Hello,

We clear sludge from settling basins, culverts and tanks, and we build our crews' machines ourselves. Draining a basin or sending divers costs too much, so we want a tracked dredging robot, steered from the bank, that sweeps the bed and pumps the sludge ashore. We would make 60 a year, at no more than €30,000 each in parts and work, without power station and tether. Our mechanics must be able to repair it with ordinary tools and dealers' spares.

Its sweeping head should be 600 mm wide, carry 20 kg of sludge, and leave no more than 25 mm on a concrete floor. The pump should give up to 100 m³/h, or 25 m of head, and pass 20 mm stones. Our 4 inch hose has a cam-lock coupler, DN 100 to EN 14420-7.

We work in up to 5 m of water, in slurry of up to 1.3 kg/L, on soft beds, and on 20 degree ramps that it must drive up and down. It should travel at 17 m/min. The driver can't see the robot from the bank, and needs a view ahead and behind. The head will hit walls: allow for 3 kN from the front.

The robot must pass through an opening 800 mm wide and 800 mm high, and be no longer than 1.9 m. Our crane leaves 470 kg for it.

The station gives 95 L/min of oil at 14 MPa, limited to 16 MPa, and 24 V at 8 A, through a 50 m tether. Its hoses take flat-face couplings to ISO 16028: two of size 16, two of size 12.5, and one of size 6.3 for drain oil. We can fit whichever halves you name. When the driver presses stop, everything must stop, the robot must stay where it is, and the head must not drop.

Regards,
Field equipment, basin services

## Design

**What the bed, the wall and the crane ask**

1. *Load cases.* The first mass budget was 370 kg. The drawn pieces add up to an estimated 424 kg, so the loads use that: 424 × 9.81 = 4.16 kN. At a grip of 0.8 on concrete the tracks pull 3.3 kN, or 1.66 kN each. A 20 degree ramp needs 4.16 × sin 20° = 1.4 kN. Stalls are limited by the station's 16 MPa. Five metres of the heaviest slurry press with 5 × 1.3 × 9.81 = 64 kPa, or 0.064 MPa.

**A pump that fits within 1.9 m**

2. *The pump stands on the head, leaning 12 degrees back.* Behind the compartment it would balance the head, but its 310 mm volute would make the robot at least 1,932 mm long. In the frame, it would need a flexible 100 mm suction hose that bends with every lift. On the head, a short welded duct is enough. The price is weight ahead of the tracks' footprint.

3. *The stern floods.* A compartment closed to its full depth would lift the rear and, with a full head in dense sludge, tip the robot forward. The rear floor is therefore raised by 140 mm, which gives up about 0.31 × 0.59 × 0.14 m = 26 L of lift. Two 20 mm holes let the air out. Ballast of some 65 kg would balance the robot better, but 489 kg is more than the crane allows.

**Sweeping 600 mm through an 800 mm opening**

4. *A chain drives the auger.* A motor in line with it, 160 mm long, would reach 460 mm from the middle. With 352 mm on the other side, that makes 812 mm. The motor sits behind the end plate instead, and a 16B-1 chain runs on 13 and 16 teeth. The case's studs end at 370 mm, so the robot is 722 mm wide.

5. *The auger has one turn of each hand*, 244 mm across with a pitch of 230. At 100 r/min it can move 0.042 m² × 0.23 m × 2 × 100 = 1.9 m³/min, more than the pump takes. It gives 320 N m rated and 420 at stall. The stalled chain pulls 420 / 0.065 = 6.5 kN, about a ninth of its breaking load. The motor then gives 420 × 13/16 = 341 N m, within its 350.

6. *A screen guards the pump.* Its openings are 22 mm across; at 20 the largest stones would have no margin, and paint would stop them. They keep clear of the two side stays behind the screen. These are 20 mm deep, which leaves stones a way of 47 − 20 = 27 mm behind them; at 24 it would be 23, and stones could jam there. Lower down the rolled hood narrows this way, to 20 mm just below the screen's middle, so the flow must lift the largest stones that come in beneath. The screen is of wear steel, since a stone wedged by the stalled auger may press with some 8 kN, an estimate still to be tested. The side stays are of S355, 15 mm thick, and that load bends them to at most 8,000 × 142 / 4 / 1,000 = 284 MPa.

**Grip, not torque, limits the tracks**

7. *An orbital motor of 315 mL/rev drives each sprocket directly.* Grip can use 1.66 kN × 0.122 m = 203 N m, and the motor gives 500. A planetary drive would add cost without adding pull, so the price aim rules it out. At 22 r/min and 16 × 48 mm a turn, the robot travels 17 m/min on 7 L/min a side.

8. *The idlers are sprung.* In reverse, the idler carries twice the track's pull: 2 × 1.66 = 3.3 kN, or 0.8 × 470 × 9.81 = 3.7 kN if ballast and brakes bring the robot to the crane's limit. Two springs, pressed 17 mm at 118 N/mm, hold 2 × 17 × 118 = 4.0 kN. They give 12 mm, or 24 mm of belt, when a stone gets in, and then press with 6.8 kN. Each of the idler's two 6204 bearings takes half of that, within its static rating of about 6.5 kN.

**Holding the head at both ends of its travel**

9. *Two 40/25 cylinders lift by retracting.* The lever is 128 mm at -10 degrees and 153 at +25. At 12 MPa and the shortest lever they give 2 × 766 mm² × 12 × 0.128 × 0.95 = 2.2 kN m. The head, an estimated 153 kg, with 20 kg of sludge needs less than 173 × 9.81 × 0.476 = 0.81 kN m. A 3 kN blow at the lowest lip adds 3 × 0.36 = 1.1 kN m, so the sum stays below the rating. Counterbalance valves hold the head when the oil stops.

**Oil, and a dry room for the electronics**

10. *The pump motor has the size 16 pair to itself.* It takes 58 L/min, too much for a small proportional valve to ISO 4401-03. The other pair brings 37 L/min to one aluminium manifold, with a proportional valve and a compensator each for left track, right track, lift and auger. Both case drains use the fifth hose. Each pair has one nipple and one coupler, so no two hoses can be swapped. Your hoses need couplers for both supplies and the drain, and nipples for both returns.

11. *A bulkhead parts valves from control board, and props the lid.* The larger opening is then 356 × 496 mm, and the 5 mm lid sees 0.45 × 0.064 × 356² / 5² = 146 MPa. The floor ahead of the bulkhead, 408 × 590 mm, sees 0.46 × 0.064 × 408² / 5² = 196 MPa. Both are S355. The rear floor, 311 × 590 mm and of S235, sees 0.59 × 0.064 × 311² / 5² = 146 MPa. The lid's screws end in blind threads, outside an O-ring.

12. *Steel tubes run inside, hoses outside.* Head hoses leave the front wall with slack for the lift; track hoses drop through the open stern. Two lamp-cameras look ahead and one behind. The front ones' brackets hold them 260 mm up, to look over the raised hood.

**A pump for grit**

13. *The open impeller is 204 mm across and turns at 2,200 r/min.* Its rim runs at 23.5 m/s, which suggests 0.5 × 23.5² / 9.81 = 28 m of head. The motor's rated 44 N m is 10 kW; at an assumed efficiency of 50% that lifts 100 m³/h of heavy slurry by 14 m. Impeller and wear plate are 42CrMo4, turned and then hardened. White iron wears longer, but costs more to machine. Shims close the vanes' gap as they wear.

**Making 60 a year**

- Plates are laser-cut, and folded where needed. Both compartment walls are one blank, turned over. Weldments are tapped, reamed or milled afterwards where accuracy matters.
- Rollers, hubs, sleeves and pins are turned. Idler and sprocket share bore and bolt pattern.
- Volute, pump housing, impeller and wear plate are sand-cast, with draft and machined joints; only the pump pays for patterns.
- Manifold and chain case are milled from solid.
- The auger is welded and straightened; its journals are then finished between centres.
- Motors, cylinders, valves, belts, bearings, seals, chain and couplings are bought. All three orbital motors share flange and shaft.

**Assembly and service**

1. Build the wheels into the beams, fit motors and sprockets, wind on the belts and tension them by the jack screws. Then bolt the beams to the frame and fit the track covers.
2. Bolt down the compartment; fit manifold, valves, tubes and board.
3. Fit screen, auger, end plates, motor and chain to the head.
4. Set the pump's bearings on the bench, build the pump and bolt it to its deck.
5. Pin head and cylinders; lay hoses; close the lid and try the compartment under vacuum.
6. In service, the lid lifts off once the rear camera is unplugged. The auger seals' sleeves can be changed.

**Check against the brief**

- 600 mm head: met over the end plates; the mouth between them is 580 mm. Along a wall, 62 mm stays unswept on one side and 80 on the other.
- 20 kg in the head: met at the shortest lever.
- 25 mm left on concrete: met, about 17 mm with the end plates on the floor.
- 100 m³/h and 25 m: to be tested.
- 20 mm stones: to be tested. The screen's openings give them 22 − 20 = 2 mm of margin, less the paint until it wears off, and the way behind its side stays at most 27 − 20 = 7 mm. Below the screen's middle that way is too narrow for them, and those that come in there, outside the stays, may jam unless the flow lifts them. Before release, those openings must be closed, or the stays made shallower there and their stress worked out anew. Screen and pump must be tested with such stones.
- Hose coupler: met, DN 100 adapter, 119.5 mm across.
- 5 m depth: met by the stresses above; sealing to be tested.
- Soft beds: to be tested. The robot is nose-heavy, so the head should be lowered onto the bed.
- 20 degree ramps: upward, motor torque is enough and grip is to be tested. Downward, missed: with a full head in dense sludge it tips at an estimated 17 degrees. Back it down slopes over 15, with the tether kept clear of its tracks. Ballast at the stern must let it stand safely at 20, head first; how much has to be worked out, and the crane leaves 470 − 424 = 46 kg for ballast and brakes.
- 17 m/min: met by the oil flow; each track's valve passes up to 8 L/min, which covers some leakage in the motor.
- View ahead and behind: met in clear water. Fully raised, the hood's front edge stands 607 mm high; on brackets as low as the rear camera's, the front cameras' axes would lie 38 mm below it, and the hood would hide the ground ahead. Their axes lie at 470 + 260 = 730 mm, 123 mm above the edge and 510 behind it, and they show the ground from 607 × 510 / 123 = 2.5 m beyond; for a nearer view the head must be lowered. The slurry hose must be led back between them. The view in murky water is to be tested.
- 3 kN from the front: met by the lift; the welded head is to be tested.
- 800 × 800 mm opening: met, 722 wide and 782 high over the front cameras, without the slurry hose. That leaves the pump upward at about 446 mm, and a bend that stays below 800 has to be worked out.
- 1.9 m: met, 1,696 mm over the couplings with the head partly raised.
- 470 kg: to be checked. The estimate of 424 kg is still without ballast and brakes, which may use up the rest; weigh the first one.
- Supply: met in flow, 58 + 37 = 95 L/min, and in current, 140 W / 24 V = 5.8 A. The pressure lost in 50 m of hose is to be tested.
- Stop: motion stops and the head holds, provided that the button cuts both the 24 V, which centres the valves, and the pump's oil, which no valve on the robot shuts. Does your station do so? Staying put on a slope is missed, since the motors have no brake and creep. Each travel motor needs a brake that springs closed, and a track valve that vents the brake's oil in its middle. The brake adds cost, and length where only 440 − 2 × 190 = 60 mm part the motors; shorter ones of 160 mL/rev would still give 320 × 13/16 = 260 N m, more than grip can use, but a brake that fits with them has to be found.
- €30,000: not costed; parts and work must be priced before release, brakes included. Direct track drives, shared motors and few castings serve it.
- Ordinary repair: met for the standard bought parts. The pump's castings must be kept as own spares, and the auger's shrunk-on sleeves need heat to change. Do you accept that, or should a dealer's pump be priced?

Other weak spots: the sprocket's key is highly loaded at stall (660,000 / 16 / (35 × 3) = 393 MPa on its hub, where normalised C45 yields at about 305), so the tracks' oil needs a lower pressure limit; the belt's pull on the travel motors' bearings needs the supplier's word, and the first volute should be sectioned and pressure-tested.

The model that follows has neither the stern's ballast, nor the travel motors' brakes and the valves that release them, nor the tracks' lower pressure limit, nor the change to the screen's openings or stays; all must be settled and drawn before its release.

design.py (build123d, millimetres) builds the pieces and their assembly, and ends with product, the parts list, where each made piece names the folder of its shop programs. Its other words: bodies: what moves as one, the first standing still; joins: how the copies of a body hold; joints: a tree, each at 0 in the pose drawn; stops: copies that meet at the end of a range; loops: pins that close a linkage; couples: gears, screws, belts and cables; rolls: how it runs on the floor; springs: their two ends; cables: drawn only; order: each copy with the way it comes from, and how far; show: about six seconds of the product at work; along: threaded on before the wire is fixed; digs: goes into the ground; yearly: how many are made in a year; spec: the ratings, loads, sizes and flows of such a product; drives: what moves each axis; tools: tool points with their payload. Part 1 of 5:

FILE: design.py
"""Tracked hydraulic dredging robot with a 600 mm auger head and a 4 inch slurry pump.

x runs from the head to the rear, the head's pivot lies at x = 0, and y = 0 is the robot's middle.
"""

import functools
import math

from build123d import *


NEAR, FAR = SIDES = (-1, 1)
WELD_GAP = 0.2
LEAD_IN = 0.8
EDGE_BREAK = 0.4  # on the cut edges that a hand meets; left undrawn where the chamfer mill or the tumbler makes it
SHAFT_TIGHT, BORE_TIGHT = 0.012, 0.016  # on the diameter, where a bearing ring is pressed: k5 and N7

# Threads: pitch by major diameter, and clearance holes
G14, G38, G12 = 13.16, 16.66, 20.96  # ISO 228 pipe threads
PITCH = {3: 0.5, 4: 0.7, 5: 0.8, 6: 1, 8: 1.25, 10: 1.5, 12: 1.75, 14: 1.5, 16: 2, 22: 1.5, 30: 1.5, G14: 1.337, G38: 1.337, G12: 1.814}  # M14, M22 and M30 are fine
CORE = {3: 2.5, 4: 3.3, 5: 4.2, 6: 5, 8: 6.8, 10: 8.5, 12: 10.2, G14: 11.8, G38: 15.25, G12: 19}
CLEAR = {3: 3.2, 5: 5.5, 6: 6.6, 8: 9, 10: 11, 12: 13.5}
SINK_D = 22.6  # for ISO 10642 M10

# Keys to DIN 6885 by shaft diameter: width, height, length, depth in the shaft, depth in the hub
KEYS = {25: (8, 7, 20, 4, 3.3), 32: (10, 8, 45, 5, 3.3)}

# O-rings: bore and cord
O_RINGS = {"Housing O-ring": (72, 2), "Auger motor O-ring": (82, 2.5), "Pump motor O-ring": (100, 2.5), "Volute O-ring": (205, 3), "Inlet O-ring": (116, 3)}
SQUEEZED = 0.8  # of a cord's or a solid gasket's thickness
GREASE_WAY_D, NIPPLE_THREAD, NIPPLE_DEEP = 3, 6, 5.5  # nipples to DIN 71412 A

# Rubber tracks
TRACK_Y, TRACK_WIDTH = 262, 150
TRACK_PITCH, TRACK_LINKS, SPROCKET_TEETH = 48, 52, 16
WHEEL_R, BELT_T, LUG_H = 112, 18, 14
LUG_LINE, LUG_W = [(6, 80), (6, 42), (-2, 14), (-18, -8)], 18  # along and across the belt
HORN_Y, HORN_SIZE = 18.5, (20, 14, 11)
POCKET_SIZE = (21, 24)  # between the belt's steel bars; the teeth push silt out through them
IDLER_X, AXLE_Z = 8, WHEEL_R + BELT_T + LUG_H
WHEELBASE = (TRACK_LINKS - SPROCKET_TEETH) * TRACK_PITCH / 2

# Wheels
WHEEL_T, WHEEL_BORE, WHEEL_BOLT_R, WHEEL_BOLTS = 20, 64, 44, 4
WHEEL_WINDOW_R, WHEEL_WINDOW_D = 76, 46
TOOTH_ROOT, TOOTH_TIP, TOOTH_H = 18, 8, 15
HUB_D, HUB_FLANGE_D, HUB_FLANGE_T, HUB_LENGTH = WHEEL_BORE - 0.2, 110, 12, 58
ROLLER_D, ROLLER_TREAD, ROLLER_NECK_D = 90, 22, 58
WHEEL_BEARING = (20, 47, 14)  # 6204
WHEEL_SEAL, SLEEVE_FLANGE = (25, 47, 7), (46, 3)  # the flange runs inside the hub, ahead of the seal
AXLE_COLLAR_D, AXLE_COLLAR, HUB_LAND_D, AXLE_THREAD = 26, 10, 41, 21
END_WASHER_D, END_WASHER_T = 42, 5

# Track beams, from the idler's axis
BEAM_GAP, INNER_BEAM_T, OUTER_BEAM_T, BEAM_WEB_T = 60, 12, 6, 4
BEAM_LOW, BEAM_HIGH, BEAM_TAIL_R = -92, 62, 76
BEAM_NOSE, BEAM_NOSE_HALF = (-55, 20), 42
BEAM_WEB_SPAN, BEAM_WEB_Z, OUTER_BEAM_END = (150, 730), 48, 734
BEAM_WINDOWS, BEAM_WINDOW_Z, BEAM_WINDOW_H = [(255, 415), (475, 690)], -6, 72
INNER_WINDOWS, INNER_WINDOW_D, MOTOR_SLOT = [(125, -8), (505, -5)], 76, 42
BEAM_ARCH = (160, 24)  # between the rollers; stones leave the belt here
ROLLER_AT = [(WHEELBASE / 2 + k * 5 * TRACK_PITCH, ROLLER_D / 2 - WHEEL_R) for k in (-1, 0, 1)]
BEAM_INSIDE = TRACK_Y - BEAM_GAP / 2 - INNER_BEAM_T
BEAM_OUTSIDE = TRACK_Y + BEAM_GAP / 2 + OUTER_BEAM_T

# Sprung idlers, from the idler's axis
TENSION_SLOT, TENSION_SLOT_H, TENSION_SLOT_R, SLIDE_PLAY = (-33, 55), 36, 5, 0.4  # the sleeves' flanges overlap the slot, and hold the turning hub off the plates
BLOCK_TONGUE, BLOCK_PLATE, BLOCK_H, BLOCK_T = (-23, 37), (-27, 58), 60, 8
BLOCK_GAP = 1.2  # off the beam plate, so that the axle's bolt can't clamp a plate that is rolled thick
BLOCK_EAR, BLOCK_EAR_W, BLOCK_EAR_TOP = (38, BLOCK_PLATE[1]), 26, 36
TENSION_LUG_X, TENSION_LUG, TENSION_LUG_T = 223, (44, 45), 12
JACK_THREAD, JACK_LENGTH, JACK_OFFSET, JACK_NUT_H, SPRING_NUT_H = 12, 200, 24, 6, 10.8
SPRING_WIRE, SPRING_D, SPRING_COILS, SPRING_FREE, SPRING_FITTED = 8, 42, 9, 134, 117  # a pair holds 4.0 kN, more than twice a track's traction at 470 kg
RECOIL, SPRING_GUIDE_D, SPRING_SEAT_T = 12, 24, 6  # it gives 24 mm of belt to a stone

# Orbital motors with an SAE A flange
SAE_SPIGOT, SAE_SPIGOT_H, SAE_BOLTS, SAE_FLANGE_T = 82.55, 6, [(0, -53.2), (0, 53.2)], 18
SAE_FLANGE_R, SAE_EAR_R, SPIGOT_PLAY = 52, 12, 0.4
ORBIT_D, ORBIT_SHAFT_D, ORBIT_SHOULDER, ORBIT_SHAFT_END, ORBIT_KEY_Z = 98, 32, 10, 68, 40.5
ORBIT_PORT_X, ORBIT_PORTS, ORBIT_DRAIN = 52, (20, 54), 37  # ports from the end cap
TRAVEL_MOTOR_LENGTH, AUGER_MOTOR_LENGTH = 190, 160
SPROCKET_HUB_LENGTH = ORBIT_SHAFT_END - ORBIT_SHOULDER + 1
SPROCKET_SEAT = TRACK_Y - WHEEL_T / 2 - BEAM_INSIDE - ORBIT_SHOULDER

# Track covers
COVER_X, COVER_Y, COVER_T, COVER_LENGTH, COVER_END_R = 450, 352, 2.5, 1006, 95
COVER_FACE, COVER_BAND, COVER_FOLD = 130, 33, 25
CHEVRON_TIPS, CHEVRON_LENGTH, CHEVRON_SPAN, CHEVRON_NOTCH = (410, 358), 70, 90, 22
COVER_POSTS, COVER_POST_D, COVER_POST_THREAD = [(-280, 35), (0, 0), (280, 0)], 20, 19  # the first stands over the spring
COVER_POST_LENGTH = COVER_Y - COVER_T - BEAM_INSIDE - INNER_BEAM_T

# Centre frame
CROSS_X, CROSS_Z, CROSS_TUBE, TUBE_WALL, TUBE_R = (330, 640), 150, 80, 3, 6
POST_TUBE, POST_Y = 60, 110
CROSS_FLANGE, CROSS_BOLTS, CROSS_FLANGE_T, FRAME_PLATE_T = (142, 96), (116, 70), 8, 10
BEARER, BEARER_BOLTS, FLOOR_PAD, PAD_T = (144, 76), [(-56, 0), (56, 0)], (144, 44), 12

# Compartment: the corners of half of its outside, as far as the stern plate
HULL_CORNERS = [(285, 0), (285, 258), (395, 300), (983, 300), (1018, 265), (1018, 225)]
HULL_FRONT, HULL_REAR = HULL_CORNERS[0][0], HULL_CORNERS[-1][0]
HULL_Z, HULL_HEIGHT, HULL_T, HULL_RADII = 300, 206, 5, (10, 15, 10, 10)
HULL_MID, FLOOR_TOP = HULL_Z + HULL_HEIGHT / 2, HULL_Z + HULL_T
RIM_T, RIM_TOP, RIM_THREAD, RIM_BAR = 14, 512, 10, 16
SEAL_LAND, LID_CORD = 12, 5  # the land stands as high as the spacers, and holds the O-ring inside the screws
GASKET_T, SPACER_T, SPACER_D, LID_T = 5, 3, 14, 5  # the foam keeps silt from the O-ring, and is squeezed to the spacers' height
LID_TOP = RIM_TOP + SPACER_T + LID_T
LID_CORNERS = [(294, 225), (400, 291), (970, 291), (1009, 252)]
WINDOW_CORNERS = [(336, 201), (418, 248), (943, 248), (968, 223)]
LID_SCREWS = [(x, s * y) for s in SIDES for x, y in [(314, 47), (314, 141), (345, 232), *((445 + 165 * k, 270) for k in range(4)), (988, 235), (990, 130)]]
DRAIN_Y, LIFT_Y, WORK_Y, BULKHEAD_ROW = 35, 85, 135, 35  # in the front wall
BULKHEAD_X, BULKHEAD_T, FLOOR_END = 700, 4, 712  # it stands on the rear pads, and parts the valves from the board
REAR_FLOOR_Z = 440  # the stern floods below it, so that its lift doesn't tip the robot onto its head
STERN_T, STERN_VENTS, STERN_VENT_D = 8, [(s * 190, 426) for s in SIDES], 20  # the air leaves here
SUPPLY_UNIONS, PUMP_UNIONS, TRACK_UNION_Z = [(s * 228, 335) for s in SIDES], [(-185, 412), (-185, 368)], (403, 353)  # y and z in the bulkhead
DRAIN_TEE_AT = (0, 325)
SUPPLY_COUPLERS, PUMP_COUPLERS, DRAIN_COUPLER = [(s * 160, 335) for s in SIDES], [(-95, 400), (-95, 335)], (0, 335)  # y and z in the stern plate
SOCKET_Z, SOCKET_Y = 470, {"Camera socket": -60, "Data socket": 60, "Power socket": 110}  # in the stern plate
LEAD_Z, LAMP_LEAD_Y, PROBE_LEAD_Y, LEAD_GLAND_D = 480, 135, 165, 12  # where the leads pass the bulkhead, in glands
FRONT_RELIEF, REAR_RELIEF, RELIEF_HOLE = (150, 405), (945, -90), 21.3  # in bulkhead and rear floor: each bay vents into the flooded stern
TETHER_EYE_Z, TETHER_EYE, TETHER_EYE_D, TETHER_EYE_T = 470, (70, 52), 20, 10  # on the stern plate, between rear floor and rim
FRONT_DRAIN, REAR_DRAIN, DRAIN_BOSS_D = (420, -90), (975, 70), 32
FRONT_PROBE, REAR_PROBE, PROBE = (385, 180), (730, -160), (25, 10, 6)  # at the front of each bay, which lies lowest at work
POST_LENGTH = HULL_Z - PAD_T - FRAME_PLATE_T - CROSS_Z - CROSS_TUBE / 2

# Cheeks, from the head's pivot
PIVOT_Z, ARM_Y = 330, 210
CHEEK_T, CHEEK_GAP, CHEEK_EYE_R = 10, 55, 30
CYLINDER_BASE = (54, 143)
CHEEK_THROAT, CHEEK_SHELF, CHEEK_EAR_X, CHEEK_EAR_TOP = (42, 80), 132, 198, 176
LIFTING_EYE, LIFTING_EYE_D = (240, 146), 30
CHEEK_WINDOW = [(90, 58, 4), (122, 100, 30), (187, 100, 4), (155, 55, 15), (212, 8, 4), (148, 6, 4)]
PIN_D, PIN_THREAD, PIN_PLAY, PIN_FLOAT = 20, 16, 0.06, 0.2
PIN_HEAD_AF, PIN_HEAD_H, PIN_TAIL, PIN_RELIEF = 27, 9, 23, 4
CHEEK_SPAN = CHEEK_GAP + 2 * CHEEK_T

# Lamp-cameras and their brackets
LAMP_X, LAMP_Y, LAMP_RISE, FRONT_RISE = 130, 220, 99, 260  # the front cameras look over the raised hood, and pass under 800 mm
LAMP_LENGTH, LAMP_D, LAMP_BEZEL_D, LAMP_BEZEL, LAMP_GLASS_D, LAMP_TRUNNION = 125, 72, 104, 22, 68, 92
LAMP_SPAN, LAMP_LEAD_DROP, LAMP_LEAD = 76, 20, 10
SHELF, SHELF_X, SHELF_T, SHELF_SCREWS = (90, 92), 140, 8, [(0, -12), (0, 12)]
BRACKET_T, LAMP_BRACKET_W, LAMP_SLOT, LAMP_FOOT_GAP = 4, 30, (52, 6), 1
CAMERA_X, CAMERA_SCREWS = 976, [(14, -20), (14, 20)]
PEDESTAL_DEPTH, PEDESTAL_WEB, PEDESTAL_H = 52, 26, 58
LEAD_CLIP, CLIP_REACH, CLIP_THREAD, CLIP_SCREW_Z = (6, 1.2, 10), 11, 4, 10  # bore, band and width
SHELF_TOP = PIVOT_Z + CHEEK_SHELF + SHELF_T

# Manifold, for valves to ISO 4401-03
MANIFOLD_X, MANIFOLD, MANIFOLD_BOLTS, VALVE_PAD = 510, (90, 240, 90), (72, 216), (100, 24)
MANIFOLD_Z = FLOOR_TOP + PAD_T
STATIONS = {"left track": (-75, 1), "lift": (-25, -1), "right track": (25, 1), "auger": (75, -1)}  # y, and the x face with its ports
VALVE_SCREWS = [(-20.25, -15.5), (20.25, -16.25), (20.25, 16.25), (-20.25, 15.5)]
VALVE_P, VALVE_T, VALVE_A, VALVE_B, VALVE_PORT_D = (1.25, -10.4), (1.25, 10.4), (-7.55, 0), (9.95, 0), 7  # clockwise on the mounting face: A, T, B, P
VALVE_G, VALVE_G_HOLE = (12.75, -16.25), (4, 4.5)  # for the locating pin, beside P
PORT_LEVELS, PORT_THREAD, PORT_WAY_D, VALVE_THREAD = (75, 42), 14, 8, 11
GALLERY_X, GALLERY_Z, GALLERY_D, GALLERY_SLANT, GALLERY_THREAD = 15, 18, 14, 10, 17
COMPENSATOR, VALVE_CLAMP, VALVE_PLUG = (110, 46, 40), 42, (68, 55)

# Control board and its tray
BOARD_X, BOARD, BOARD_T, STANDOFF_H = 830, (110, 210), 1.6, 10
BOARD_HOLES = [(x, y) for x in (-49, 49) for y in (-99, 0, 99)]
COIL_PLUGS = [(-46, s * (14 + 22 * k)) for s in SIDES for k in range(len(STATIONS))]
LAMP_PLUGS, POWER_PLUG, DATA_PLUG, PROBE_PLUGS = [(46, -80), (46, -51), (46, -22)], (46, 80), (46, 40), [(-4, 94), (-4, -94)]
PLUG_HEIGHT, GLAND_SPAN, LEAD_GLAND_SPAN, CAMERA_PLUG = 12, (-14, 24), (-8, 18), (40, 30)
TRAY, TRAY_WINDOW, TRAY_T = (110, 210), (86, 186), 8
TRAY_Z = REAR_FLOOR_Z + HULL_T
BOARD_Z = TRAY_Z + TRAY_T + STANDOFF_H

# Hood, from the head's pivot
HEAD_WIDTH, END_PLATE_T, HOOD_T = 600, 10, 5
HOOD_HALF = HEAD_WIDTH / 2 - END_PLATE_T
HOOD_FRONT, HOOD_SLOPE, HOOD_KNEE_R = (-545, 51), 26, 9
HOOD_CENTRE, HOOD_R, HOOD_WRAP = (-440, -108), 182, 100
HOOD_FLANGE_T, HOOD_FLANGE_W, HOOD_FLANGE_START, HOOD_FLANGE_KNEE = 10, 35, 45, 3
HOOD_BOLT_INSET, HOOD_TOP_BOLTS, HOOD_BACK_BOLTS = 25, (72, 172, 272), (7, 26, 57, 92)
END_PLATE_NOSE = [(-559, -215), (-580, -115)]
SUCTION_ANGLES, SUCTION_WIDTH = (4, 42), 114
DUCT_WIDTH, DUCT_T, DUCT_FLOOR_Z, DUCT_BACK = 120, 5, -240, 66
SCREEN_X, SCREEN_Z, SCREEN, SCREEN_T = -310, -148.5, (218, 152), 8  # each half passes between the flights, where they part in the middle
SCREEN_CELL, SCREEN_BAR, SCREEN_COLUMNS, SCREEN_ROWS, SCREEN_FIRST = (26, 27), 4, 3, 5, 20  # columns to either side of a side stay; the screen bears the stalled auger's 8 kN on a stone
SCREEN_POST_Y, SCREEN_POST_T, SCREEN_SCREWS, SCREEN_THREAD, SCREEN_TAB_R = 206, 12, (-27, 27), 10, 8
SCREEN_STAY_Y, SCREEN_STAY, CENTRE_STAY = 103, (20, 15), (24, 12)  # depth and thickness; stones pass behind the side stays

# Arms, from the head's pivot
ARM_T, ARM_GAP, ARM_EYE_R, ARM_LUG_R, ARM_THROAT_R = 12, 26, 27, 22, 54
ARM_WIDTH = ARM_GAP + 2 * ARM_T
ROD_PIN_GRIP = ARM_WIDTH + PIN_FLOAT  # its nut leaves the fork free
ROD_PIN, ARM_TOE, ARM_ELBOW, ARM_HEEL = (-352, 111), 18, (-76, -37), (-262, -120)
ARM_STRIP_T, ARM_CAP_SPAN, ARM_WEB_SPAN, ARM_LINER_WRAP = 5, (4, 165), (1, 284), 140
BOSS_D, BUSH_D, BUSH_LENGTH, BUSH_FLANGE_D, BUSH_FLANGE_T = 38, 26, 22, 36, 2
BOSS_NIPPLE_ANGLE = 60
LIFT_RANGE = (-10, 25)  # the cylinders' ends stop it within a degree beyond either

# Lift cylinders 40/25 x 90
CYLINDER_D, CYLINDER_BORE, ROD_D, CYLINDER_CLOSED, CYLINDER_STROKE = 50, 40, 25, 341, 90
CYLINDER_EYE_D, CYLINDER_NECK, CYLINDER_GLAND, PISTON_LENGTH = 36, ARM_LUG_R + 4, 40, 30  # the piston stops the lift before the lugs reach the gland
CYLINDER_PORTS, CYLINDER_PORT_DROP = (90, 120), 40  # underneath, clear of the slurry hose's coupler
CYLINDER_LENGTH = math.dist(CYLINDER_BASE, ROD_PIN)

# Auger
AUGER, AUGER_D, AUGER_PITCH, FLIGHT_T = (-452, -150), 244, 230, 10  # their ends bear the stalled auger's 8 kN on a stone
FLIGHT_START, FLIGHT_TURN, FLIGHT_PHASE = 22, 179.75, {NEAR: 120, FAR: 55}
AUGER_TUBE_D, AUGER_TUBE_WALL, AUGER_TUBE_HALF = 76, 4, 238
STUB_PLUG, STUB_COLLAR, AUGER_FLOAT = 18, 6, 0.5  # each bearing may float that much either way
AUGER_SPACER = 3  # 0 to 6: it is cut to suit the welded hood and auger
STUB_TIGHT = 0.02  # m5, since the inner rings turn under shock
SLEEVE_BORE, SLEEVE_TIGHT = 36, 0.04  # the sleeve passes freely over the journal
AUGER_BEARING, AUGER_SEAL = (35, 72, 23), (40, 62, 7)  # 22207
GUARD_WALL, GUARD_LENGTH = 2.5, 15  # it runs over the housing's nose, as a labyrinth
HOUSING_D, HOUSING_FLANGE, HOUSING_STEP, HOUSING_NOSE_D, HOUSING_LENGTH, HOUSING_LAND_D = 116, 20, (80, 27), 68, 42, 58
HOUSING_BOLT_R, HOUSING_BOLT_PHASE, HOUSING_NIPPLE_ANGLE, PLATE_RECESS = 46, -9, 45, 2

# Chain drive 16B-1
CHAIN_PITCH, CHAIN_ROLLER, CHAIN_INSIDE, CHAIN_WIDTH, CHAIN_PLATE, CHAIN_PIN, CHAIN_PLATE_T = 25.4, 15.88, 17.02, 36.1, 21, 8.3, 3.5
CHAIN_LINKS, AUGER_TEETH, MOTOR_TEETH, CHAIN_CENTRES, CHAIN_ANGLE = 32, 16, 13, 220.5, 55  # 1.4 short of taut; the shoe takes up the rest
CHAIN_WHEEL_T, CHAIN_WHEEL_LENGTH, CHAIN_HUB_D, SET_SCREW_Z = 16.2, 35, 69, 10
SHOE_AT, SHOE_R, SHOE, SHOE_FOOT = (118, 52.5), 50, (46, 18, 45), (88, 9)  # the crown of its face, on the slack run
SHOE_BOLTS, SHOE_TRAVEL = [(s * 11, -68) for s in SIDES], (-8, 26)  # enough for 2% of wear
MOTOR_PAD_T, MOTOR_PAD_MARGIN = 15, 4
AUGER_MOTOR_Y, CHAIN_HUB_Y = HOOD_HALF - MOTOR_PAD_T, HEAD_WIDTH / 2 + 2
DRIVE_STUB_END = AUGER_MOTOR_Y + ORBIT_SHAFT_END
CHAIN_Y = CHAIN_HUB_Y + CHAIN_WHEEL_LENGTH - CHAIN_WHEEL_T / 2
AUGER_PORT_ANGLE = 20

# Chain case, from the auger's axis toward its motor
CASE_CORNERS, CASE_CORNER_R = [(-96, 48), (15, 132), (304, 66)], 20
CASE_POCKET, CASE_POCKET_R = [(-79, 33), (-26, 86), (20, 97), (150, 86), (195, 69), (265, 62), (288, 26)], 24
CASE_BOLTS = [(u, s * w) for s in SIDES for u, w in [(-66, 58), (18, 114), (200, 80), (288, 52)]]
CASE_DEPTH, CASE_FLOOR, FLAT_GASKET_T, CASE_DRAIN_W = 54, 5, 2, -15
FLAT_GASKET_GAP = SQUEEZED * FLAT_GASKET_T

# Slurry pump: z is its axis, from the middle of the volute
PUMP_AT, PUMP_LEAN = (-53, -72), 12
DRAFT, CAST_FILLET = 2, 3
VOLUTE_R, VOLUTE_OFFSET, VOLUTE_HALF, VOLUTE_WALL = 155, 15, 43, 8
VOLUTE_LUGS, VOLUTE_LUG_R, VOLUTE_LUG_HALF = (40, 145, 320), 14, 8  # it is clamped by these for milling
DRUM_R, DRUM_HALF, DRUM_BORE, DRUM_BOLT_R, DRUM_THREAD = 129, 55, 206, 116, 14
OUTLET_AT, OUTLET_PIPE_R, OUTLET_POT_R, OUTLET_TOP, OUTLET_BORE = (-200, -108), 42, 52, 68, 86
OUTLET_FLANGE, OUTLET_FLANGE_T, OUTLET_BOLTS, OUTLET_RIB_W = 120, 15, 96, 24
OUTLET_D, OUTLET_MOUTH, OUTLET_NECK, OUTLET_LENGTH = 119.5, 100, (100, 10), 65  # cam-lock adapter DN 100 to EN 14420-7
CAM_GROOVE_D, CAM_GROOVE_R, CAM_GROOVE_Z = 109.5, 11, 25  # from the mouth
WEAR_FLANGE_T, WEAR_FACE, INLET_D, DECK_T, DECK_R, DECK_FRONT_W = 10, -35, 100, 8, 130, 190
WEAR_RELIEF, WEAR_RELIEF_DEEP = (68, 92), 12  # cast into its back
DECK_TOP = -DRUM_HALF - WEAR_FLANGE_T
IMPELLER_R, IMPELLER_VANES, IMPELLER_GAP, SHROUD = 100, 3, 1, (30, 39)
VANE_LINE, VANE_T = [(41, 8), (66, 54), (95, 96)], (8, 12)  # radius and angle; thickness at the edge and at the shroud
IMPELLER_HUB_R, IMPELLER_HUB_TOP, IMPELLER_SHIM = 25, 46, (25, 35, 1)  # more shims close the gap as the vanes wear
BACK_VANES, BACK_VANE_R, BACK_VANE_T, BACK_BOSS_R = 6, 99, 8, 37  # they spin the slurry behind the shroud, which takes most of the thrust off the bearings
PUMP_SPIGOT_Z, PUMP_FLANGE_TOP, PUMP_TOP, PUMP_SQUARE, PUMP_SQUARE_T, PUMP_CORNER_R = 47, 69, 240, 116, 27, 77
PUMP_SKIN = [(100, 74), (72, 115), (64, 140), (57, 205)]
PUMP_SEAL_D, PUMP_SEAL_Z, PUMP_SEAL_FLANGE, PUMP_SEAL_RECESS_D, PUMP_SEAL_BOLT_R = 54, 59, (90, 5), 94, 36
SEAL_THREAD, FILLER_Z, FILLER_ANGLE = 13, 222, 45
SPOT_FACE_D, SPOT_FACE = 20, 1.5  # ISO 1179-1 for G1/4: the plugs' sealing rings seat below the cast skin
LEVEL_SCREW_AT, LEVEL_SCREW = (57.5, 135, 200), (8, 12)  # radius, angle and height; oil is filled up to it, and it is set in sealant
OIL_ROOM, OIL_PLUG_Z, OIL_PLUG_Y, OIL_BOSS_D = [(82, 78), (61, 113), (51, 113), (51, 95)], 89, 96, 28
PUMP_BEARING, PUMP_CUP, PUMP_BEARING_Z = (30, 72, 20.75), 14, (96, 163)  # 31306, back to back: their cones' outer faces; the load centres lie 72 apart
CARTRIDGE_D, CARTRIDGE_Z, CARTRIDGE_LAND_D, CARTRIDGE_SEAT_D, CARTRIDGE_PLAY = 85, (102, 164), 62, 74, 0.02
CUP_TIGHT = 0.025  # N7
CIRCLIP_GROOVE_D, CIRCLIP_GROOVE, CIRCLIP_T, PUMP_THROAT_Z = 88.5, 3.15, 3, 175  # DIN 472
BEARING_NUT, BEARING_NUT_THREAD = (30, 45, 9), 13  # KMK 6; it is set for 0.03 of end play, and locked by its grub screw
PUMP_SHAFT_D, PUMP_COLLAR_D, PUMP_COLLAR, PUMP_SHAFT_TOP, PUMP_SHAFT_THREAD = 25, 40, 4, 200, 21
COUPLING_D, COUPLING_Z, COUPLING_LENGTH, COUPLING_HUB, COUPLING_ROOM_D, PUMP_KEYS = 55, 173, 57, 20, 90, (22, 183.5, 219.5)
PISTON_SPIGOT, PISTON_SPIGOT_H, PISTON_BOLT_R, PISTON_FLANGE_T, PISTON_THREAD = 100, 9, 62.5, 16, 17  # ISO 3019-2 flange 100, four bolts
PISTON_D, PISTON_WAIST, PISTON_HEAD, PISTON_HEAD_Z, PISTON_SHAFT = 98, 105, (70, 100, 42), 152, 38
PISTON_PORT_Z, PISTON_DRAIN = 172, (-54, 112)

# Oil fittings by thread: across flats, hose ferrule, length of the stud, length outside
FITTINGS = {G14: (19, 15, 11, 28), G38: (22, 19, 12, 30), G12: (27, 23, 14, 34)}
ELBOWS = {G12: (48, 30, 48), G14: (14, 16, 56)}  # straight, bend radius, drop
TEE_SIZE = (22, 32)
HOSE = {G14: 13, G12: 20}  # DN 6 and DN 12 to SAE 100R16: they bend to R50 and R90
NEAR_ELBOW_TURN = 30  # forward on its swivel, so that the pump motor's near hose keeps its radius with the head raised
WRAP_STRIP, WRAP_PITCH, WRAP_LENGTH = (1.5, 12), 15, 75  # the spiral guard on the pump motor's near hose

# Cutting-ring fittings to ISO 8434-1, series L, by tube
LARGE, SMALL = 15, 8  # pump, supply and auger; lift, tracks and drains
UNION_THREAD, UNION_BORE, UNION_PLAY = {LARGE: 22, SMALL: 14}, {LARGE: 12, SMALL: 6}, 0.5
UNION_HEX, TUBE_NUT, LOCK_NUT = {LARGE: (27, 10), SMALL: (19, 8)}, {LARGE: (27, 17), SMALL: (17, 14.5)}, {LARGE: (30, 7), SMALL: (19, 6)}  # across flats, height
UNION_HEAD, UNION_TAIL = {LARGE: 35, SMALL: 32}, {LARGE: 38, SMALL: 34}  # before the wall, and through it

# Flat-face quick couplings to ISO 16028, by size: nose, sleeve, across flats, length, tube
QUICK_COUPLINGS = {6.3: (16.2, 28, 22, 48, SMALL), 12.5: (24.5, 38, 36, 68, LARGE), 16: (27, 42, 38, 73, LARGE)}


# ---------------------------------------------------------------- sketching


def polar(radius, angle, centre=(0, 0)):
    return (centre[0] + radius * math.cos(math.radians(angle)), centre[1] + radius * math.sin(math.radians(angle)))


def heading(a, b):
    return math.degrees(math.atan2(b[1] - a[1], b[0] - a[0]))


def bolt_circle(radius, count, start=0, centre=(0, 0)):
    return [polar(radius, start + 360 * k / count, centre) for k in range(count)]


def four_corners(a, b, centre=(0, 0)):
    return [(centre[0] + i * a / 2, centre[1] + j * b / 2) for i in SIDES for j in SIDES]


def both_halves(corners, radius):
    """An outline that is symmetric about x, from the corners of its upper half."""
    return [(x, -y, radius) for x, y in corners] + [(x, y, radius) for x, y in reversed(corners)]


def band(span, width, *radius):
    """The corners of a strip along x."""
    return [(span[0], -width / 2, *radius), (span[1], -width / 2, *radius), (span[1], width / 2, *radius), (span[0], width / 2, *radius)]


def holes(points, d):
    with Locations(*points):
        Circle(d / 2, mode=Mode.SUBTRACT)


def outline(corners, mode=Mode.ADD):
    """A polygon; a corner (x, y, r) is rounded."""
    with BuildSketch() as shape:
        Polygon(*[c[:2] for c in corners], align=None)
        for c in corners:
            if len(c) == 3:
                fillet(shape.vertices().sort_by_distance((*c[:2], 0))[0], c[2])
    add(shape.sketch, mode=mode)


def chamfered(section):
    """A half section (r, z); a corner (r, z, c) is chamfered by c."""
    points = []
    for before, corner, after in zip(section[-1:] + section, section, section[1:] + section[:1]):
        if len(corner) == 3:
            points += [polar(corner[2], heading(corner, other), corner) for other in (before, after)]
        else:
            points.append(corner)
    return points


def half_section(section):
    """The face that a round piece is revolved from."""
    with BuildSketch(Plane.XZ) as shape:
        Polygon(*chamfered(section), align=None)
    return shape.sketch


def radius_of(edge):
    """How far the edge's middle lies from the z axis."""
    return math.hypot((edge @ 0.5).X, (edge @ 0.5).Y)


def drill_point(d):
    return d / 2 / math.tan(math.radians(59))


def drilled_depth(thread, depth):
    return depth + 1.6 * PITCH[thread]


def drilled(d, depth):
    """A blind hole down from z = 0 of the current locations."""
    with BuildPart() as hole:
        revolve(half_section([(0, 2), (d / 2, 2), (d / 2, -depth), (0, -depth - drill_point(d))]), Axis.Z)
    add(hole.part, mode=Mode.SUBTRACT)


def tapped(thread, depth, flat=False):
    """A blind thread over its core hole, down from z = 0 of the current locations; flat where the drill's point would thin a wall."""
    if flat:
        Cylinder(CORE[thread] / 2, drilled_depth(thread, depth), align=DOWN, mode=Mode.SUBTRACT)
    else:
        drilled(CORE[thread], drilled_depth(thread, depth))
    Cylinder(thread / 2, depth, align=DOWN, mode=Mode.SUBTRACT)


def shaft_keyway(d, z):
    """A closed keyway on the +x side of a shaft along z."""
    width, _, length, depth, _ = KEYS[d]
    with BuildSketch(Plane.YZ.offset(d / 2 - depth)) as slot:
        with Locations((0, z)):
            SlotOverall(length, width, rotation=90)
    extrude(slot.sketch, depth, mode=Mode.SUBTRACT)


def hub_keyway(d):
    """A keyway on the +x side of a bore along z."""
    Box(d / 2 + KEYS[d][4], KEYS[d][0], 4 * HUB_LENGTH, align=(Align.MIN, Align.CENTER, Align.CENTER), mode=Mode.SUBTRACT)


def o_ring_groove(name):
    """Outer diameter and depth of the counterbore or groove that holds it."""
    bore, cord = O_RINGS[name]
    return bore + 2.8 * cord, SQUEEZED * cord


def o_ring_seat(name):
    """A counterbore down from z = 0 of the current locations."""
    d, depth = o_ring_groove(name)
    Cylinder(d / 2, depth, align=DOWN, mode=Mode.SUBTRACT)


def sae_flange(margin=0):
    r, ear, pitch = SAE_FLANGE_R + margin, SAE_EAR_R + margin, SAE_BOLTS[1][1]
    lean = math.degrees(math.asin((r - ear) / pitch))
    with BuildSketch() as shape:
        Circle(r)
        with Locations(SAE_BOLTS[1]):
            Circle(ear)
        Polygon(polar(r, lean), polar(ear, lean, SAE_BOLTS[1]), polar(ear, 180 - lean, SAE_BOLTS[1]), polar(r, 180 - lean), align=None)
        mirror(about=Plane.XZ)
    add(shape.sketch)


def hexagon(af, z0, z1):
    with BuildSketch(Plane.XY.offset(z0)) as shape:
        RegularPolygon(af / 2, 6, major_radius=False)
    return shape.sketch, z1 - z0


def aim(at, way):
    """A place whose z points that way."""
    return Plane(origin=at, z_dir=way).location


UP = (Align.CENTER, Align.CENTER, Align.MIN)
DOWN = (Align.CENTER, Align.CENTER, Align.MAX)


# ---------------------------------------------------------------- sheet metal


def k_factor(radius, t):
    return 0.38 if radius <= t else 0.43 if radius <= 3 * t else 0.5


def develop(t, legs, turns):
    """Flat length, and the bends (from x, to x, angle, inner radius) of a blank that is centred on x = 0.

    legs are outside sizes between sharp corners, turns are (angle, inner radius).
    """
    x, back, bends = 0, 0, []
    for leg, (angle, radius) in zip(legs, turns):
        setback = (radius + t) * math.tan(math.radians(angle / 2))
        start = x + leg - back - setback
        x, back = start + math.radians(angle) * (radius + k_factor(radius, t) * t), setback
        bends.append((start, x, angle, radius))
    length = x + legs[-1] - back
    return length, [(a - length / 2, b - length / 2, angle, radius) for a, b, angle, radius in bends]


def folded(blank, t, bends, base, broken=False):
    """The blank folded toward +z, with its cut edges broken or not."""
    box = blank.bounding_box()

    def strip(x0, x1):
        with BuildSketch() as piece:
            add(blank)
            with Locations(((x0 + x1) / 2, 0)):
                Rectangle(x1 - x0, 2 * box.diagonal, mode=Mode.INTERSECT)
        return piece.faces()

    def leg(face):
        flat = Solid.extrude(face, (0, 0, t))
        folds = [edge for bend in bends for x in bend[:2] for edge in flat.edges().filter_by_position(Axis.X, x - 0.01, x + 0.01)]
        return flat.chamfer(EDGE_BREAK, None, [edge for edge in flat.edges().filter_by(Plane.XY) if edge not in folds]) if broken else flat

    places, solids, x = [Location()], [], box.min.X
    for start, end, angle, radius in bends:
        solids += [places[-1] * leg(face) for face in strip(x, start)]
        axis = Axis((start, 0, t + radius), (0, -1, 0))
        for face in strip(start, end):
            span = face.bounding_box()
            cut = Face.make_rect(span.size.Y, t, Plane.YZ.offset(start).shift_origin((start, span.center().Y, t / 2)))
            cut = cut.chamfer_2d(EDGE_BREAK, EDGE_BREAK, cut.vertices()) if broken else cut
            solids.append(places[-1] * Solid.revolve(cut, angle, axis))
        places.append(places[-1] * Pos(axis.position) * Rot(0, -angle, 0) * Pos(-end, 0, -t - radius))
        x = end
    if box.max.X > x + 0.01:
        solids += [places[-1] * leg(face) for face in strip(x, box.max.X)]
    return [places[base].inverse() * solid for solid in solids]


def break_edges(plate):
    """On both faces of a flat plate."""
    chamfer(plate.faces().filter_by(Plane.XY).edges(), EDGE_BREAK)


def channel(t, base, leg):
    return develop(t, (leg, base, leg), [(90, t + 1)] * 2)


# ---------------------------------------------------------------- centre frame

CROSS_TUBE_LENGTH = 2 * (BEAM_INSIDE - CROSS_FLANGE_T)
STRINGER_LENGTH = CROSS_X[1] - CROSS_X[0] - CROSS_TUBE


def box_tube(size, length):
    with BuildPart() as tube:
        with BuildSketch():
            RectangleRounded(size, size, TUBE_R)
            RectangleRounded(size - 2 * TUBE_WALL, size - 2 * TUBE_WALL, TUBE_R - TUBE_WALL, mode=Mode.SUBTRACT)
        extrude(amount=length)
    return tube.part


def make_cross_tube():
    return box_tube(CROSS_TUBE, CROSS_TUBE_LENGTH)


def make_stringer():
    return box_tube(POST_TUBE, STRINGER_LENGTH)


def make_post():
    return box_tube(POST_TUBE, POST_LENGTH)


def make_cross_flange():
    with BuildPart() as flange:
        with BuildSketch():
            RectangleRounded(*CROSS_FLANGE, 10)
            holes(four_corners(*CROSS_BOLTS), CLEAR[10])
        extrude(amount=CROSS_FLANGE_T)
    return flange.part


def make_bearer():
    with BuildPart() as bearer:
        with BuildSketch():
            RectangleRounded(*BEARER, 10)
            holes(BEARER_BOLTS, CLEAR[10])
        extrude(amount=FRAME_PLATE_T)
    return bearer.part


# ---------------------------------------------------------------- track units

BEAM_BOLTS = [p for x in CROSS_X for p in four_corners(*CROSS_BOLTS, (x - IDLER_X, CROSS_Z - AXLE_Z))]
BEAM_POSTS = [(COVER_X + x - IDLER_X, z) for x, z in COVER_POSTS]
TRAVEL_MOTOR_BOLTS = [(WHEELBASE + y, x) for x, y in SAE_BOLTS]
WHEEL_BOLT_HOLES = bolt_circle(WHEEL_BOLT_R, WHEEL_BOLTS, 45)


def beam_side(tail):
    """What both plates of a beam share: the slotted nose for the idler and the rollers' holes."""
    (nose, neck), half = BEAM_NOSE, BEAM_NOSE_HALF
    outline([(nose, -half, 25), (neck, -half, 40), (BEAM_WEB_SPAN[0], BEAM_LOW, 40), *tail, (BEAM_WEB_SPAN[0] - 20, BEAM_HIGH, 40), (neck, half, 40), (nose, half, 25)])
    outline(band(TENSION_SLOT, TENSION_SLOT_H, TENSION_SLOT_R), Mode.SUBTRACT)
    holes(ROLLER_AT, CLEAR[10])


def make_inner_beam_plate():
    end = WHEELBASE + BEAM_TAIL_R
    with BuildPart() as plate:
        with BuildSketch():
            beam_side([(OUTER_BEAM_END, BEAM_LOW, 40), (end, -BEAM_TAIL_R, 60), (end, BEAM_TAIL_R, 60), (WHEELBASE - 40, BEAM_TAIL_R, 40), (OUTER_BEAM_END, BEAM_HIGH, 40)])
            length, rise = BEAM_ARCH
            with Locations(*[((a + b) / 2, BEAM_LOW) for (a, _), (b, _) in zip(ROLLER_AT, ROLLER_AT[1:])]):
                SlotOverall(length, 2 * rise, mode=Mode.SUBTRACT)
            holes([(WHEELBASE, 0)], SAE_SPIGOT + SPIGOT_PLAY)
            with Locations((WHEELBASE, -BEAM_TAIL_R)):
                Rectangle(MOTOR_SLOT, 2 * BEAM_TAIL_R, mode=Mode.SUBTRACT)  # the motor's shaft leaves through here when it is changed
            holes([(x - IDLER_X, CROSS_Z - AXLE_Z) for x in CROSS_X] + INNER_WINDOWS, INNER_WINDOW_D)
            holes(TRAVEL_MOTOR_BOLTS, 12)
            holes(BEAM_BOLTS, 10)
            holes(BEAM_POSTS, CLEAR[10])
        extrude(amount=INNER_BEAM_T)
    return plate.part


def make_outer_beam_plate():
    with BuildPart() as plate:
        with BuildSketch():
            beam_side([(OUTER_BEAM_END, BEAM_LOW, 30), (OUTER_BEAM_END, BEAM_HIGH, 10)])
            holes(BEAM_POSTS, COVER_POST_D + 2)
            with Locations(BEAM_POSTS[-1]):
                Rectangle(COVER_POST_D, COVER_POST_D + 2, align=(Align.MIN, Align.CENTER), mode=Mode.SUBTRACT)
            for start, end in BEAM_WINDOWS:
                with Locations(((start + end) / 2, BEAM_WINDOW_Z)):
                    SlotOverall(end - start, BEAM_WINDOW_H, mode=Mode.SUBTRACT)  # mud is washed out here
        extrude(amount=OUTER_BEAM_T)
    return plate.part


def make_beam_web():
    with BuildPart() as web:
        with BuildSketch():
            Rectangle(BEAM_WEB_SPAN[1] - BEAM_WEB_SPAN[0], BEAM_GAP)
        extrude(amount=BEAM_WEB_T)
    return web.part


def make_tension_lug():
    """The spring bears on its front, and the jack screw's head on its back."""
    width, height = TENSION_LUG
    with BuildPart() as lug:
        with BuildSketch():
            outline([(-width / 2, -JACK_OFFSET), (width / 2, -JACK_OFFSET), (width / 2, height - JACK_OFFSET, 12), (-width / 2, height - JACK_OFFSET, 12)])
            holes([(0, 0)], CLEAR[JACK_THREAD])
        extrude(amount=TENSION_LUG_T)
    return lug.part


BLOCK_FACE = BLOCK_GAP + BLOCK_T


def block_tongue():
    with BuildSketch() as tongue:
        outline(band(BLOCK_TONGUE, TENSION_SLOT_H - SLIDE_PLAY, TENSION_SLOT_R + 1))
    return tongue.sketch


def block_ear():
    with BuildSketch() as ear:
        outline(band(BLOCK_EAR, BLOCK_EAR_W))
    return ear.sketch


def tension_block(t):
    """z = 0 is the face of a beam plate of that thickness; the tongue slides in its slot, and is screwed to the idler's axle."""
    with BuildPart() as block:
        with BuildSketch(Plane.XY.offset(BLOCK_GAP)):
            outline(band(BLOCK_PLATE, BLOCK_H))
        extrude(amount=BLOCK_T)
        with BuildSketch(Plane.XY.offset(BLOCK_GAP)):
            add(block_tongue())
        extrude(amount=-t - BLOCK_GAP)
        with BuildSketch(Plane.XY.offset(BLOCK_FACE)):
            add(block_ear())
        extrude(amount=BLOCK_EAR_TOP - BLOCK_FACE)
        Hole(CLEAR[10] / 2)
        with Locations(aim((BLOCK_EAR[1], 0, JACK_OFFSET), (1, 0, 0))):
            Hole(JACK_THREAD / 2)
    return block.part


def make_tension_block():
    return tension_block(INNER_BEAM_T)


def make_outer_tension_block():
    return tension_block(OUTER_BEAM_T)


def make_recoil_spring():
    return ring(SPRING_D - 2 * SPRING_WIRE, SPRING_D, SPRING_FITTED)


def spring_guide_section():
    """The spring sits on z = 0; the guide's end meets the lug before the coils close."""
    bore, r, end = CLEAR[JACK_THREAD] / 2, SPRING_GUIDE_D / 2, SPRING_FITTED - RECOIL
    return [(bore, -SPRING_SEAT_T), (SPRING_D / 2, -SPRING_SEAT_T), (SPRING_D / 2, 0), (r, 0), (r, end, LEAD_IN), (bore, end)]


def make_spring_guide():
    with BuildPart() as guide:
        revolve(half_section(spring_guide_section()), Axis.Z)
    return guide.part


def wheel_axle_section():
    r, end, collar = (WHEEL_BEARING[0] + SHAFT_TIGHT) / 2, BEAM_GAP / 2, AXLE_COLLAR / 2
    return [(0, -end), (r, -end, LEAD_IN), (r, -collar), (AXLE_COLLAR_D / 2, -collar), (AXLE_COLLAR_D / 2, collar), (r, collar), (r, end, LEAD_IN), (0, end)]


def make_wheel_axle():
    with BuildPart() as axle:
        revolve(half_section(wheel_axle_section()), Axis.Z)
        with Locations(*[aim((0, 0, s * BEAM_GAP / 2), (0, 0, s)) for s in SIDES]):
            tapped(10, AXLE_THREAD)
        Hole(GREASE_WAY_D / 2)
        with Locations(aim((0, 0, 0), (1, 0, 0))):
            Hole(GREASE_WAY_D / 2)  # grease comes in between the bearings, and drives water out past the seals
    return axle.part


def wheel_sleeve_section():
    """It clamps a bearing's inner ring between the axle's collar and the beam; the seal runs on it."""
    bore, land, (flange, t) = WHEEL_BEARING[0] / 2, WHEEL_SEAL[0] / 2, SLEEVE_FLANGE
    start, end = AXLE_COLLAR / 2 + WHEEL_BEARING[2], BEAM_GAP / 2
    return [(bore, start, 0.4), (land, start, 0.6), (land, end - t), (flange / 2, end - t), (flange / 2, end), (bore, end)]


def make_wheel_sleeve():
    with BuildPart() as sleeve:
        revolve(half_section(wheel_sleeve_section()), Axis.Z)
    return sleeve.part


def bearing_hub_section(outside):
    """A hub with a seat for a bearing and a seal at each end."""
    r, end, land = (WHEEL_BEARING[1] - BORE_TIGHT) / 2, HUB_LENGTH / 2, AXLE_COLLAR / 2
    return [(r, -end, 0.5), *outside, (r, end, 0.5), (r, land), (HUB_LAND_D / 2, land), (HUB_LAND_D / 2, -land), (r, -land)]


def roller_section():
    neck, tread, end = ROLLER_NECK_D / 2, ROLLER_TREAD / 2, HUB_LENGTH / 2
    return bearing_hub_section([(neck, -end, LEAD_IN), (neck, -tread), (ROLLER_D / 2, -tread, 2), (ROLLER_D / 2, tread, 2), (neck, tread), (neck, end, LEAD_IN)])


def make_roller():
    with BuildPart() as roller:
        revolve(half_section(roller_section()), Axis.Z)
    return roller.part

def flanged_outside(low, seat, high):
    """A hub whose flange carries a wheel on its face at seat."""
    r, flange = HUB_D / 2, HUB_FLANGE_D / 2
    return [(r, low, LEAD_IN), (r, seat - HUB_FLANGE_T), (flange, seat - HUB_FLANGE_T, LEAD_IN), (flange, seat, LEAD_IN), (r, seat), (r, high, LEAD_IN)]


def idler_hub_section():
    return bearing_hub_section(flanged_outside(-HUB_LENGTH / 2, -WHEEL_T / 2, HUB_LENGTH / 2))


def make_idler_hub():
    with BuildPart() as hub:
        revolve(half_section(idler_hub_section()), Axis.Z)
        with Locations(*WHEEL_BOLT_HOLES):
            Hole(10 / 2)
    return hub.part


def sprocket_hub_section():
    r = ORBIT_SHAFT_D / 2
    return [(r, 0, LEAD_IN), *flanged_outside(0, SPROCKET_SEAT, SPROCKET_HUB_LENGTH), (r, SPROCKET_HUB_LENGTH, LEAD_IN)]


def make_sprocket_hub():
    with BuildPart() as hub:
        revolve(half_section(sprocket_hub_section()), Axis.Z)
        hub_keyway(ORBIT_SHAFT_D)
        with Locations(*WHEEL_BOLT_HOLES):
            Hole(10 / 2)
    return hub.part


def wheel_disc():
    Circle(WHEEL_R)
    holes([(0, 0)], WHEEL_BORE)
    holes(WHEEL_BOLT_HOLES, CLEAR[10])
    holes(bolt_circle(WHEEL_WINDOW_R, 2 * WHEEL_BOLTS, 22.5), WHEEL_WINDOW_D)


def make_idler_wheel():
    with BuildPart() as wheel:
        with BuildSketch():
            wheel_disc()
        extrude(amount=WHEEL_T)
    return wheel.part


def make_track_sprocket():
    root, tip = WHEEL_R - 1, WHEEL_R + TOOTH_H
    with BuildPart() as sprocket:
        with BuildSketch():
            wheel_disc()
            with PolarLocations(0, SPROCKET_TEETH, 180 / SPROCKET_TEETH):
                outline([(root, -TOOTH_ROOT / 2), (tip, -TOOTH_TIP / 2, 3), (tip, TOOTH_TIP / 2, 3), (root, TOOTH_ROOT / 2)])
        extrude(amount=WHEEL_T)
    return sprocket.part


def make_end_washer():
    with BuildPart() as washer:
        with BuildSketch():
            Circle(END_WASHER_D / 2)
            holes([(0, 0)], CLEAR[10])
        extrude(amount=END_WASHER_T)
    return washer.part


COVER_WIDTH, COVER_BENDS = develop(COVER_T, (COVER_BAND, COVER_FACE, COVER_BAND), [(COVER_FOLD, COVER_T)] * 2)


def track_cover_blank():
    """x runs up the cover, y along the track."""
    fold, band = COVER_BENDS[1][:2]
    tip, centre = COVER_LENGTH / 2, COVER_LENGTH / 2 - COVER_END_R
    at_fold = centre + math.sqrt(COVER_END_R**2 - fold**2)
    with BuildSketch() as blank:
        with BuildLine():
            ThreePointArc((0, tip), polar(COVER_END_R, 70, (0, centre)), (fold, at_fold))
            Line((fold, at_fold), (band, at_fold))
            RadiusArc((band, at_fold), (COVER_WIDTH / 2, centre), COVER_END_R)
            Polyline((COVER_WIDTH / 2, centre), (COVER_WIDTH / 2, 0), (0, 0), (0, tip))
        make_face()
        mirror(about=Plane.YZ)
        for y in CHEVRON_TIPS:
            outline([(0, y), (-CHEVRON_SPAN / 2, y - CHEVRON_LENGTH, 0.6), (0, y - CHEVRON_NOTCH), (CHEVRON_SPAN / 2, y - CHEVRON_LENGTH, 0.6)], Mode.SUBTRACT)
        mirror(about=Plane.XZ)
    return blank.sketch


def make_track_cover():
    with BuildPart() as cover:
        add(folded(track_cover_blank(), COVER_T, COVER_BENDS, 1, broken=True))
    return cover.part


def cover_post_section():
    return [(0, 0), (COVER_POST_D / 2, 0), (COVER_POST_D / 2, COVER_POST_LENGTH), (0, COVER_POST_LENGTH)]


def make_cover_post():
    with BuildPart() as post:
        revolve(half_section(cover_post_section()), Axis.Z)
        with Locations((0, 0, COVER_POST_LENGTH)):
            tapped(10, COVER_POST_THREAD)
    return post.part


# ---------------------------------------------------------------- compartment

WALL_LEGS = list(zip(HULL_CORNERS, HULL_CORNERS[1:]))
WALL_LENGTH, WALL_BENDS = develop(HULL_T, [math.dist(*leg) for leg in WALL_LEGS], [(heading(*a) - heading(*b), r) for a, b, r in zip(WALL_LEGS, WALL_LEGS[1:], HULL_RADII)])


def union_holes(points, size):
    holes(points, UNION_THREAD[size] + UNION_PLAY)


def hull_wall_blank():
    """Half of the wall, from the middle of the front to the stern plate; the other half is the same, turned over."""
    with BuildSketch() as blank:
        Rectangle(WALL_LENGTH, HULL_HEIGHT)
        for y, size in ((DRAIN_Y, SMALL), (LIFT_Y, SMALL), (WORK_Y, LARGE)):
            union_holes([(y - WALL_LENGTH / 2, s * BULKHEAD_ROW) for s in SIDES], size)
    return blank.sketch


def make_hull_wall():
    with BuildPart() as wall:
        add(folded(hull_wall_blank(), HULL_T, WALL_BENDS, 0))
        chamfer([edge for side in (0, -1) for edge in wall.edges().group_by(Axis.Y)[side] if edge.length > HULL_T + EDGE_BREAK], EDGE_BREAK)
    return wall.part


def hull_inside():
    """The plan inside the walls, from the head's pivot."""
    half = [(x, y, r + HULL_T) for (x, y), r in zip(HULL_CORNERS[1:-1], HULL_RADII)]
    outline([(x, -y, r) for x, y, r in half] + half[::-1])
    offset(amount=-HULL_T - WELD_GAP)


def ahead_of(x, mode):
    with Locations((x, 0)):
        Rectangle(HULL_REAR, HULL_REAR, align=(Align.MAX, Align.CENTER), mode=mode)


def make_hull_floor():
    with BuildPart() as floor:
        with BuildSketch():
            hull_inside()
            ahead_of(FLOOR_END, Mode.INTERSECT)
            holes([FRONT_DRAIN], G14 + 2)
        extrude(amount=HULL_T)
    return floor.part


def make_drain_boss():
    """Each bay is drained here, and tried under vacuum before a dive."""
    with BuildPart() as boss:
        with BuildSketch():
            Circle(DRAIN_BOSS_D / 2)
            holes([(0, 0)], G14)
        extrude(amount=PAD_T)
    return boss.part


BULKHEAD_BACK = BULKHEAD_X + BULKHEAD_T / 2
TRACK_UNIONS = [(STATIONS[f"{hand} track"][0], z) for hand in ("left", "right") for z in TRACK_UNION_Z]
COIL_LANES = [y + dy for y, _ in STATIONS.values() for dy in (0, 25)]
LEAD_HOLES = [(y, LEAD_Z) for y in (*COIL_LANES, -LAMP_LEAD_Y, LAMP_LEAD_Y, PROBE_LEAD_Y)]
STERN_FACE, SOCKET_HOLES = HULL_REAR - HULL_T - WELD_GAP + STERN_T, [(y, SOCKET_Z) for y in SOCKET_Y.values()]


def make_bulkhead():
    """x runs across the robot, and y up."""
    with BuildPart() as bulkhead:
        with BuildSketch():
            with Locations((0, FLOOR_TOP)):
                Rectangle(2 * (HULL_CORNERS[2][1] - HULL_T), RIM_TOP - RIM_T - FLOOR_TOP, align=(Align.CENTER, Align.MIN))
            union_holes(SUPPLY_UNIONS + PUMP_UNIONS, LARGE)
            union_holes([*TRACK_UNIONS, DRAIN_TEE_AT], SMALL)
            holes([FRONT_RELIEF], RELIEF_HOLE)
            holes(LEAD_HOLES, LEAD_GLAND_D)
        extrude(amount=BULKHEAD_T)
    return bulkhead.part


def make_stern_plate():
    """The whole tether is coupled here, from behind; x runs across the robot, and y up"""
    with BuildPart() as stern:
        with BuildSketch():
            with Locations((0, HULL_MID)):
                Rectangle(2 * HULL_CORNERS[-1][1], HULL_HEIGHT)
            union_holes(SUPPLY_COUPLERS + PUMP_COUPLERS, LARGE)
            union_holes([DRAIN_COUPLER], SMALL)
            holes(STERN_VENTS, STERN_VENT_D)
            holes(SOCKET_HOLES, G12)
        extrude(amount=STERN_T)
    return stern.part


def make_rear_floor():
    with BuildPart() as floor:
        with BuildSketch():
            hull_inside()
            ahead_of(BULKHEAD_BACK, Mode.SUBTRACT)
            holes([REAR_RELIEF], RELIEF_HOLE)
            holes([REAR_DRAIN], G14 + 2)
        extrude(amount=HULL_T)
    return floor.part


CAMERA_HOLES = [(CAMERA_X + x, y) for x, y in CAMERA_SCREWS]
RIM_HOLES = LID_SCREWS + CAMERA_HOLES
LID_GROOVE = (1.4 * LID_CORD, SQUEEZED * LID_CORD)


def round_window(margin=0):
    """The rim's opening, and that much of the rim."""
    with BuildSketch() as shape:
        outline(both_halves(WINDOW_CORNERS, 20))
        offset(amount=margin)
    return shape.sketch


def rim_blank():
    """A bar over the bulkhead props the lid."""
    with BuildSketch() as blank:
        hull_inside()
        add(round_window(), mode=Mode.SUBTRACT)
        with Locations((BULKHEAD_X, 0)):
            Rectangle(RIM_BAR, 2 * WINDOW_CORNERS[1][1] + SEAL_LAND)
    return blank.sketch


def make_hull_rim():
    width, depth = LID_GROOVE
    with BuildPart() as rim:
        extrude(rim_blank(), RIM_T + SPACER_T)
        with BuildSketch(Plane.XY.offset(RIM_T)) as ledge:
            hull_inside()
            add(round_window(SEAL_LAND), mode=Mode.SUBTRACT)
        extrude(ledge.sketch, SPACER_T, mode=Mode.SUBTRACT)
        with BuildSketch(Plane.XY.offset(RIM_T + SPACER_T)) as groove:
            add(round_window((SEAL_LAND + width) / 2))
            add(round_window((SEAL_LAND - width) / 2), mode=Mode.SUBTRACT)
        extrude(groove.sketch, -depth, mode=Mode.SUBTRACT)
        with Locations(*[(x, y, RIM_T) for x, y in RIM_HOLES]):
            tapped(8, RIM_THREAD, flat=True)  # blind, so that no water follows the screws
    return rim.part


def make_floor_pad():
    with BuildPart() as pad:
        with BuildSketch():
            RectangleRounded(*FLOOR_PAD, 10)
            holes(BEARER_BOLTS, 10)
        extrude(amount=PAD_T)
    return pad.part


def make_tether_eye():
    """The tether's rope is shackled here, so that sockets and hoses take no pull."""
    length, drop = TETHER_EYE
    with BuildPart() as eye:
        with BuildSketch():
            outline([(-length / 2, 0), (-TETHER_EYE_D, -drop, 20), (TETHER_EYE_D, -drop, 20), (length / 2, 0)])
            holes([(0, -drop / 2)], TETHER_EYE_D)
        extrude(amount=TETHER_EYE_T)
    return eye.part


VALVE_PAD_HOLES = [(s * MANIFOLD_BOLTS[0] / 2, 0) for s in SIDES]


def make_valve_pad():
    with BuildPart() as pad:
        with BuildSketch():
            RectangleRounded(*VALVE_PAD, 6)
            holes(VALVE_PAD_HOLES, 8)
        extrude(amount=PAD_T)
    return pad.part
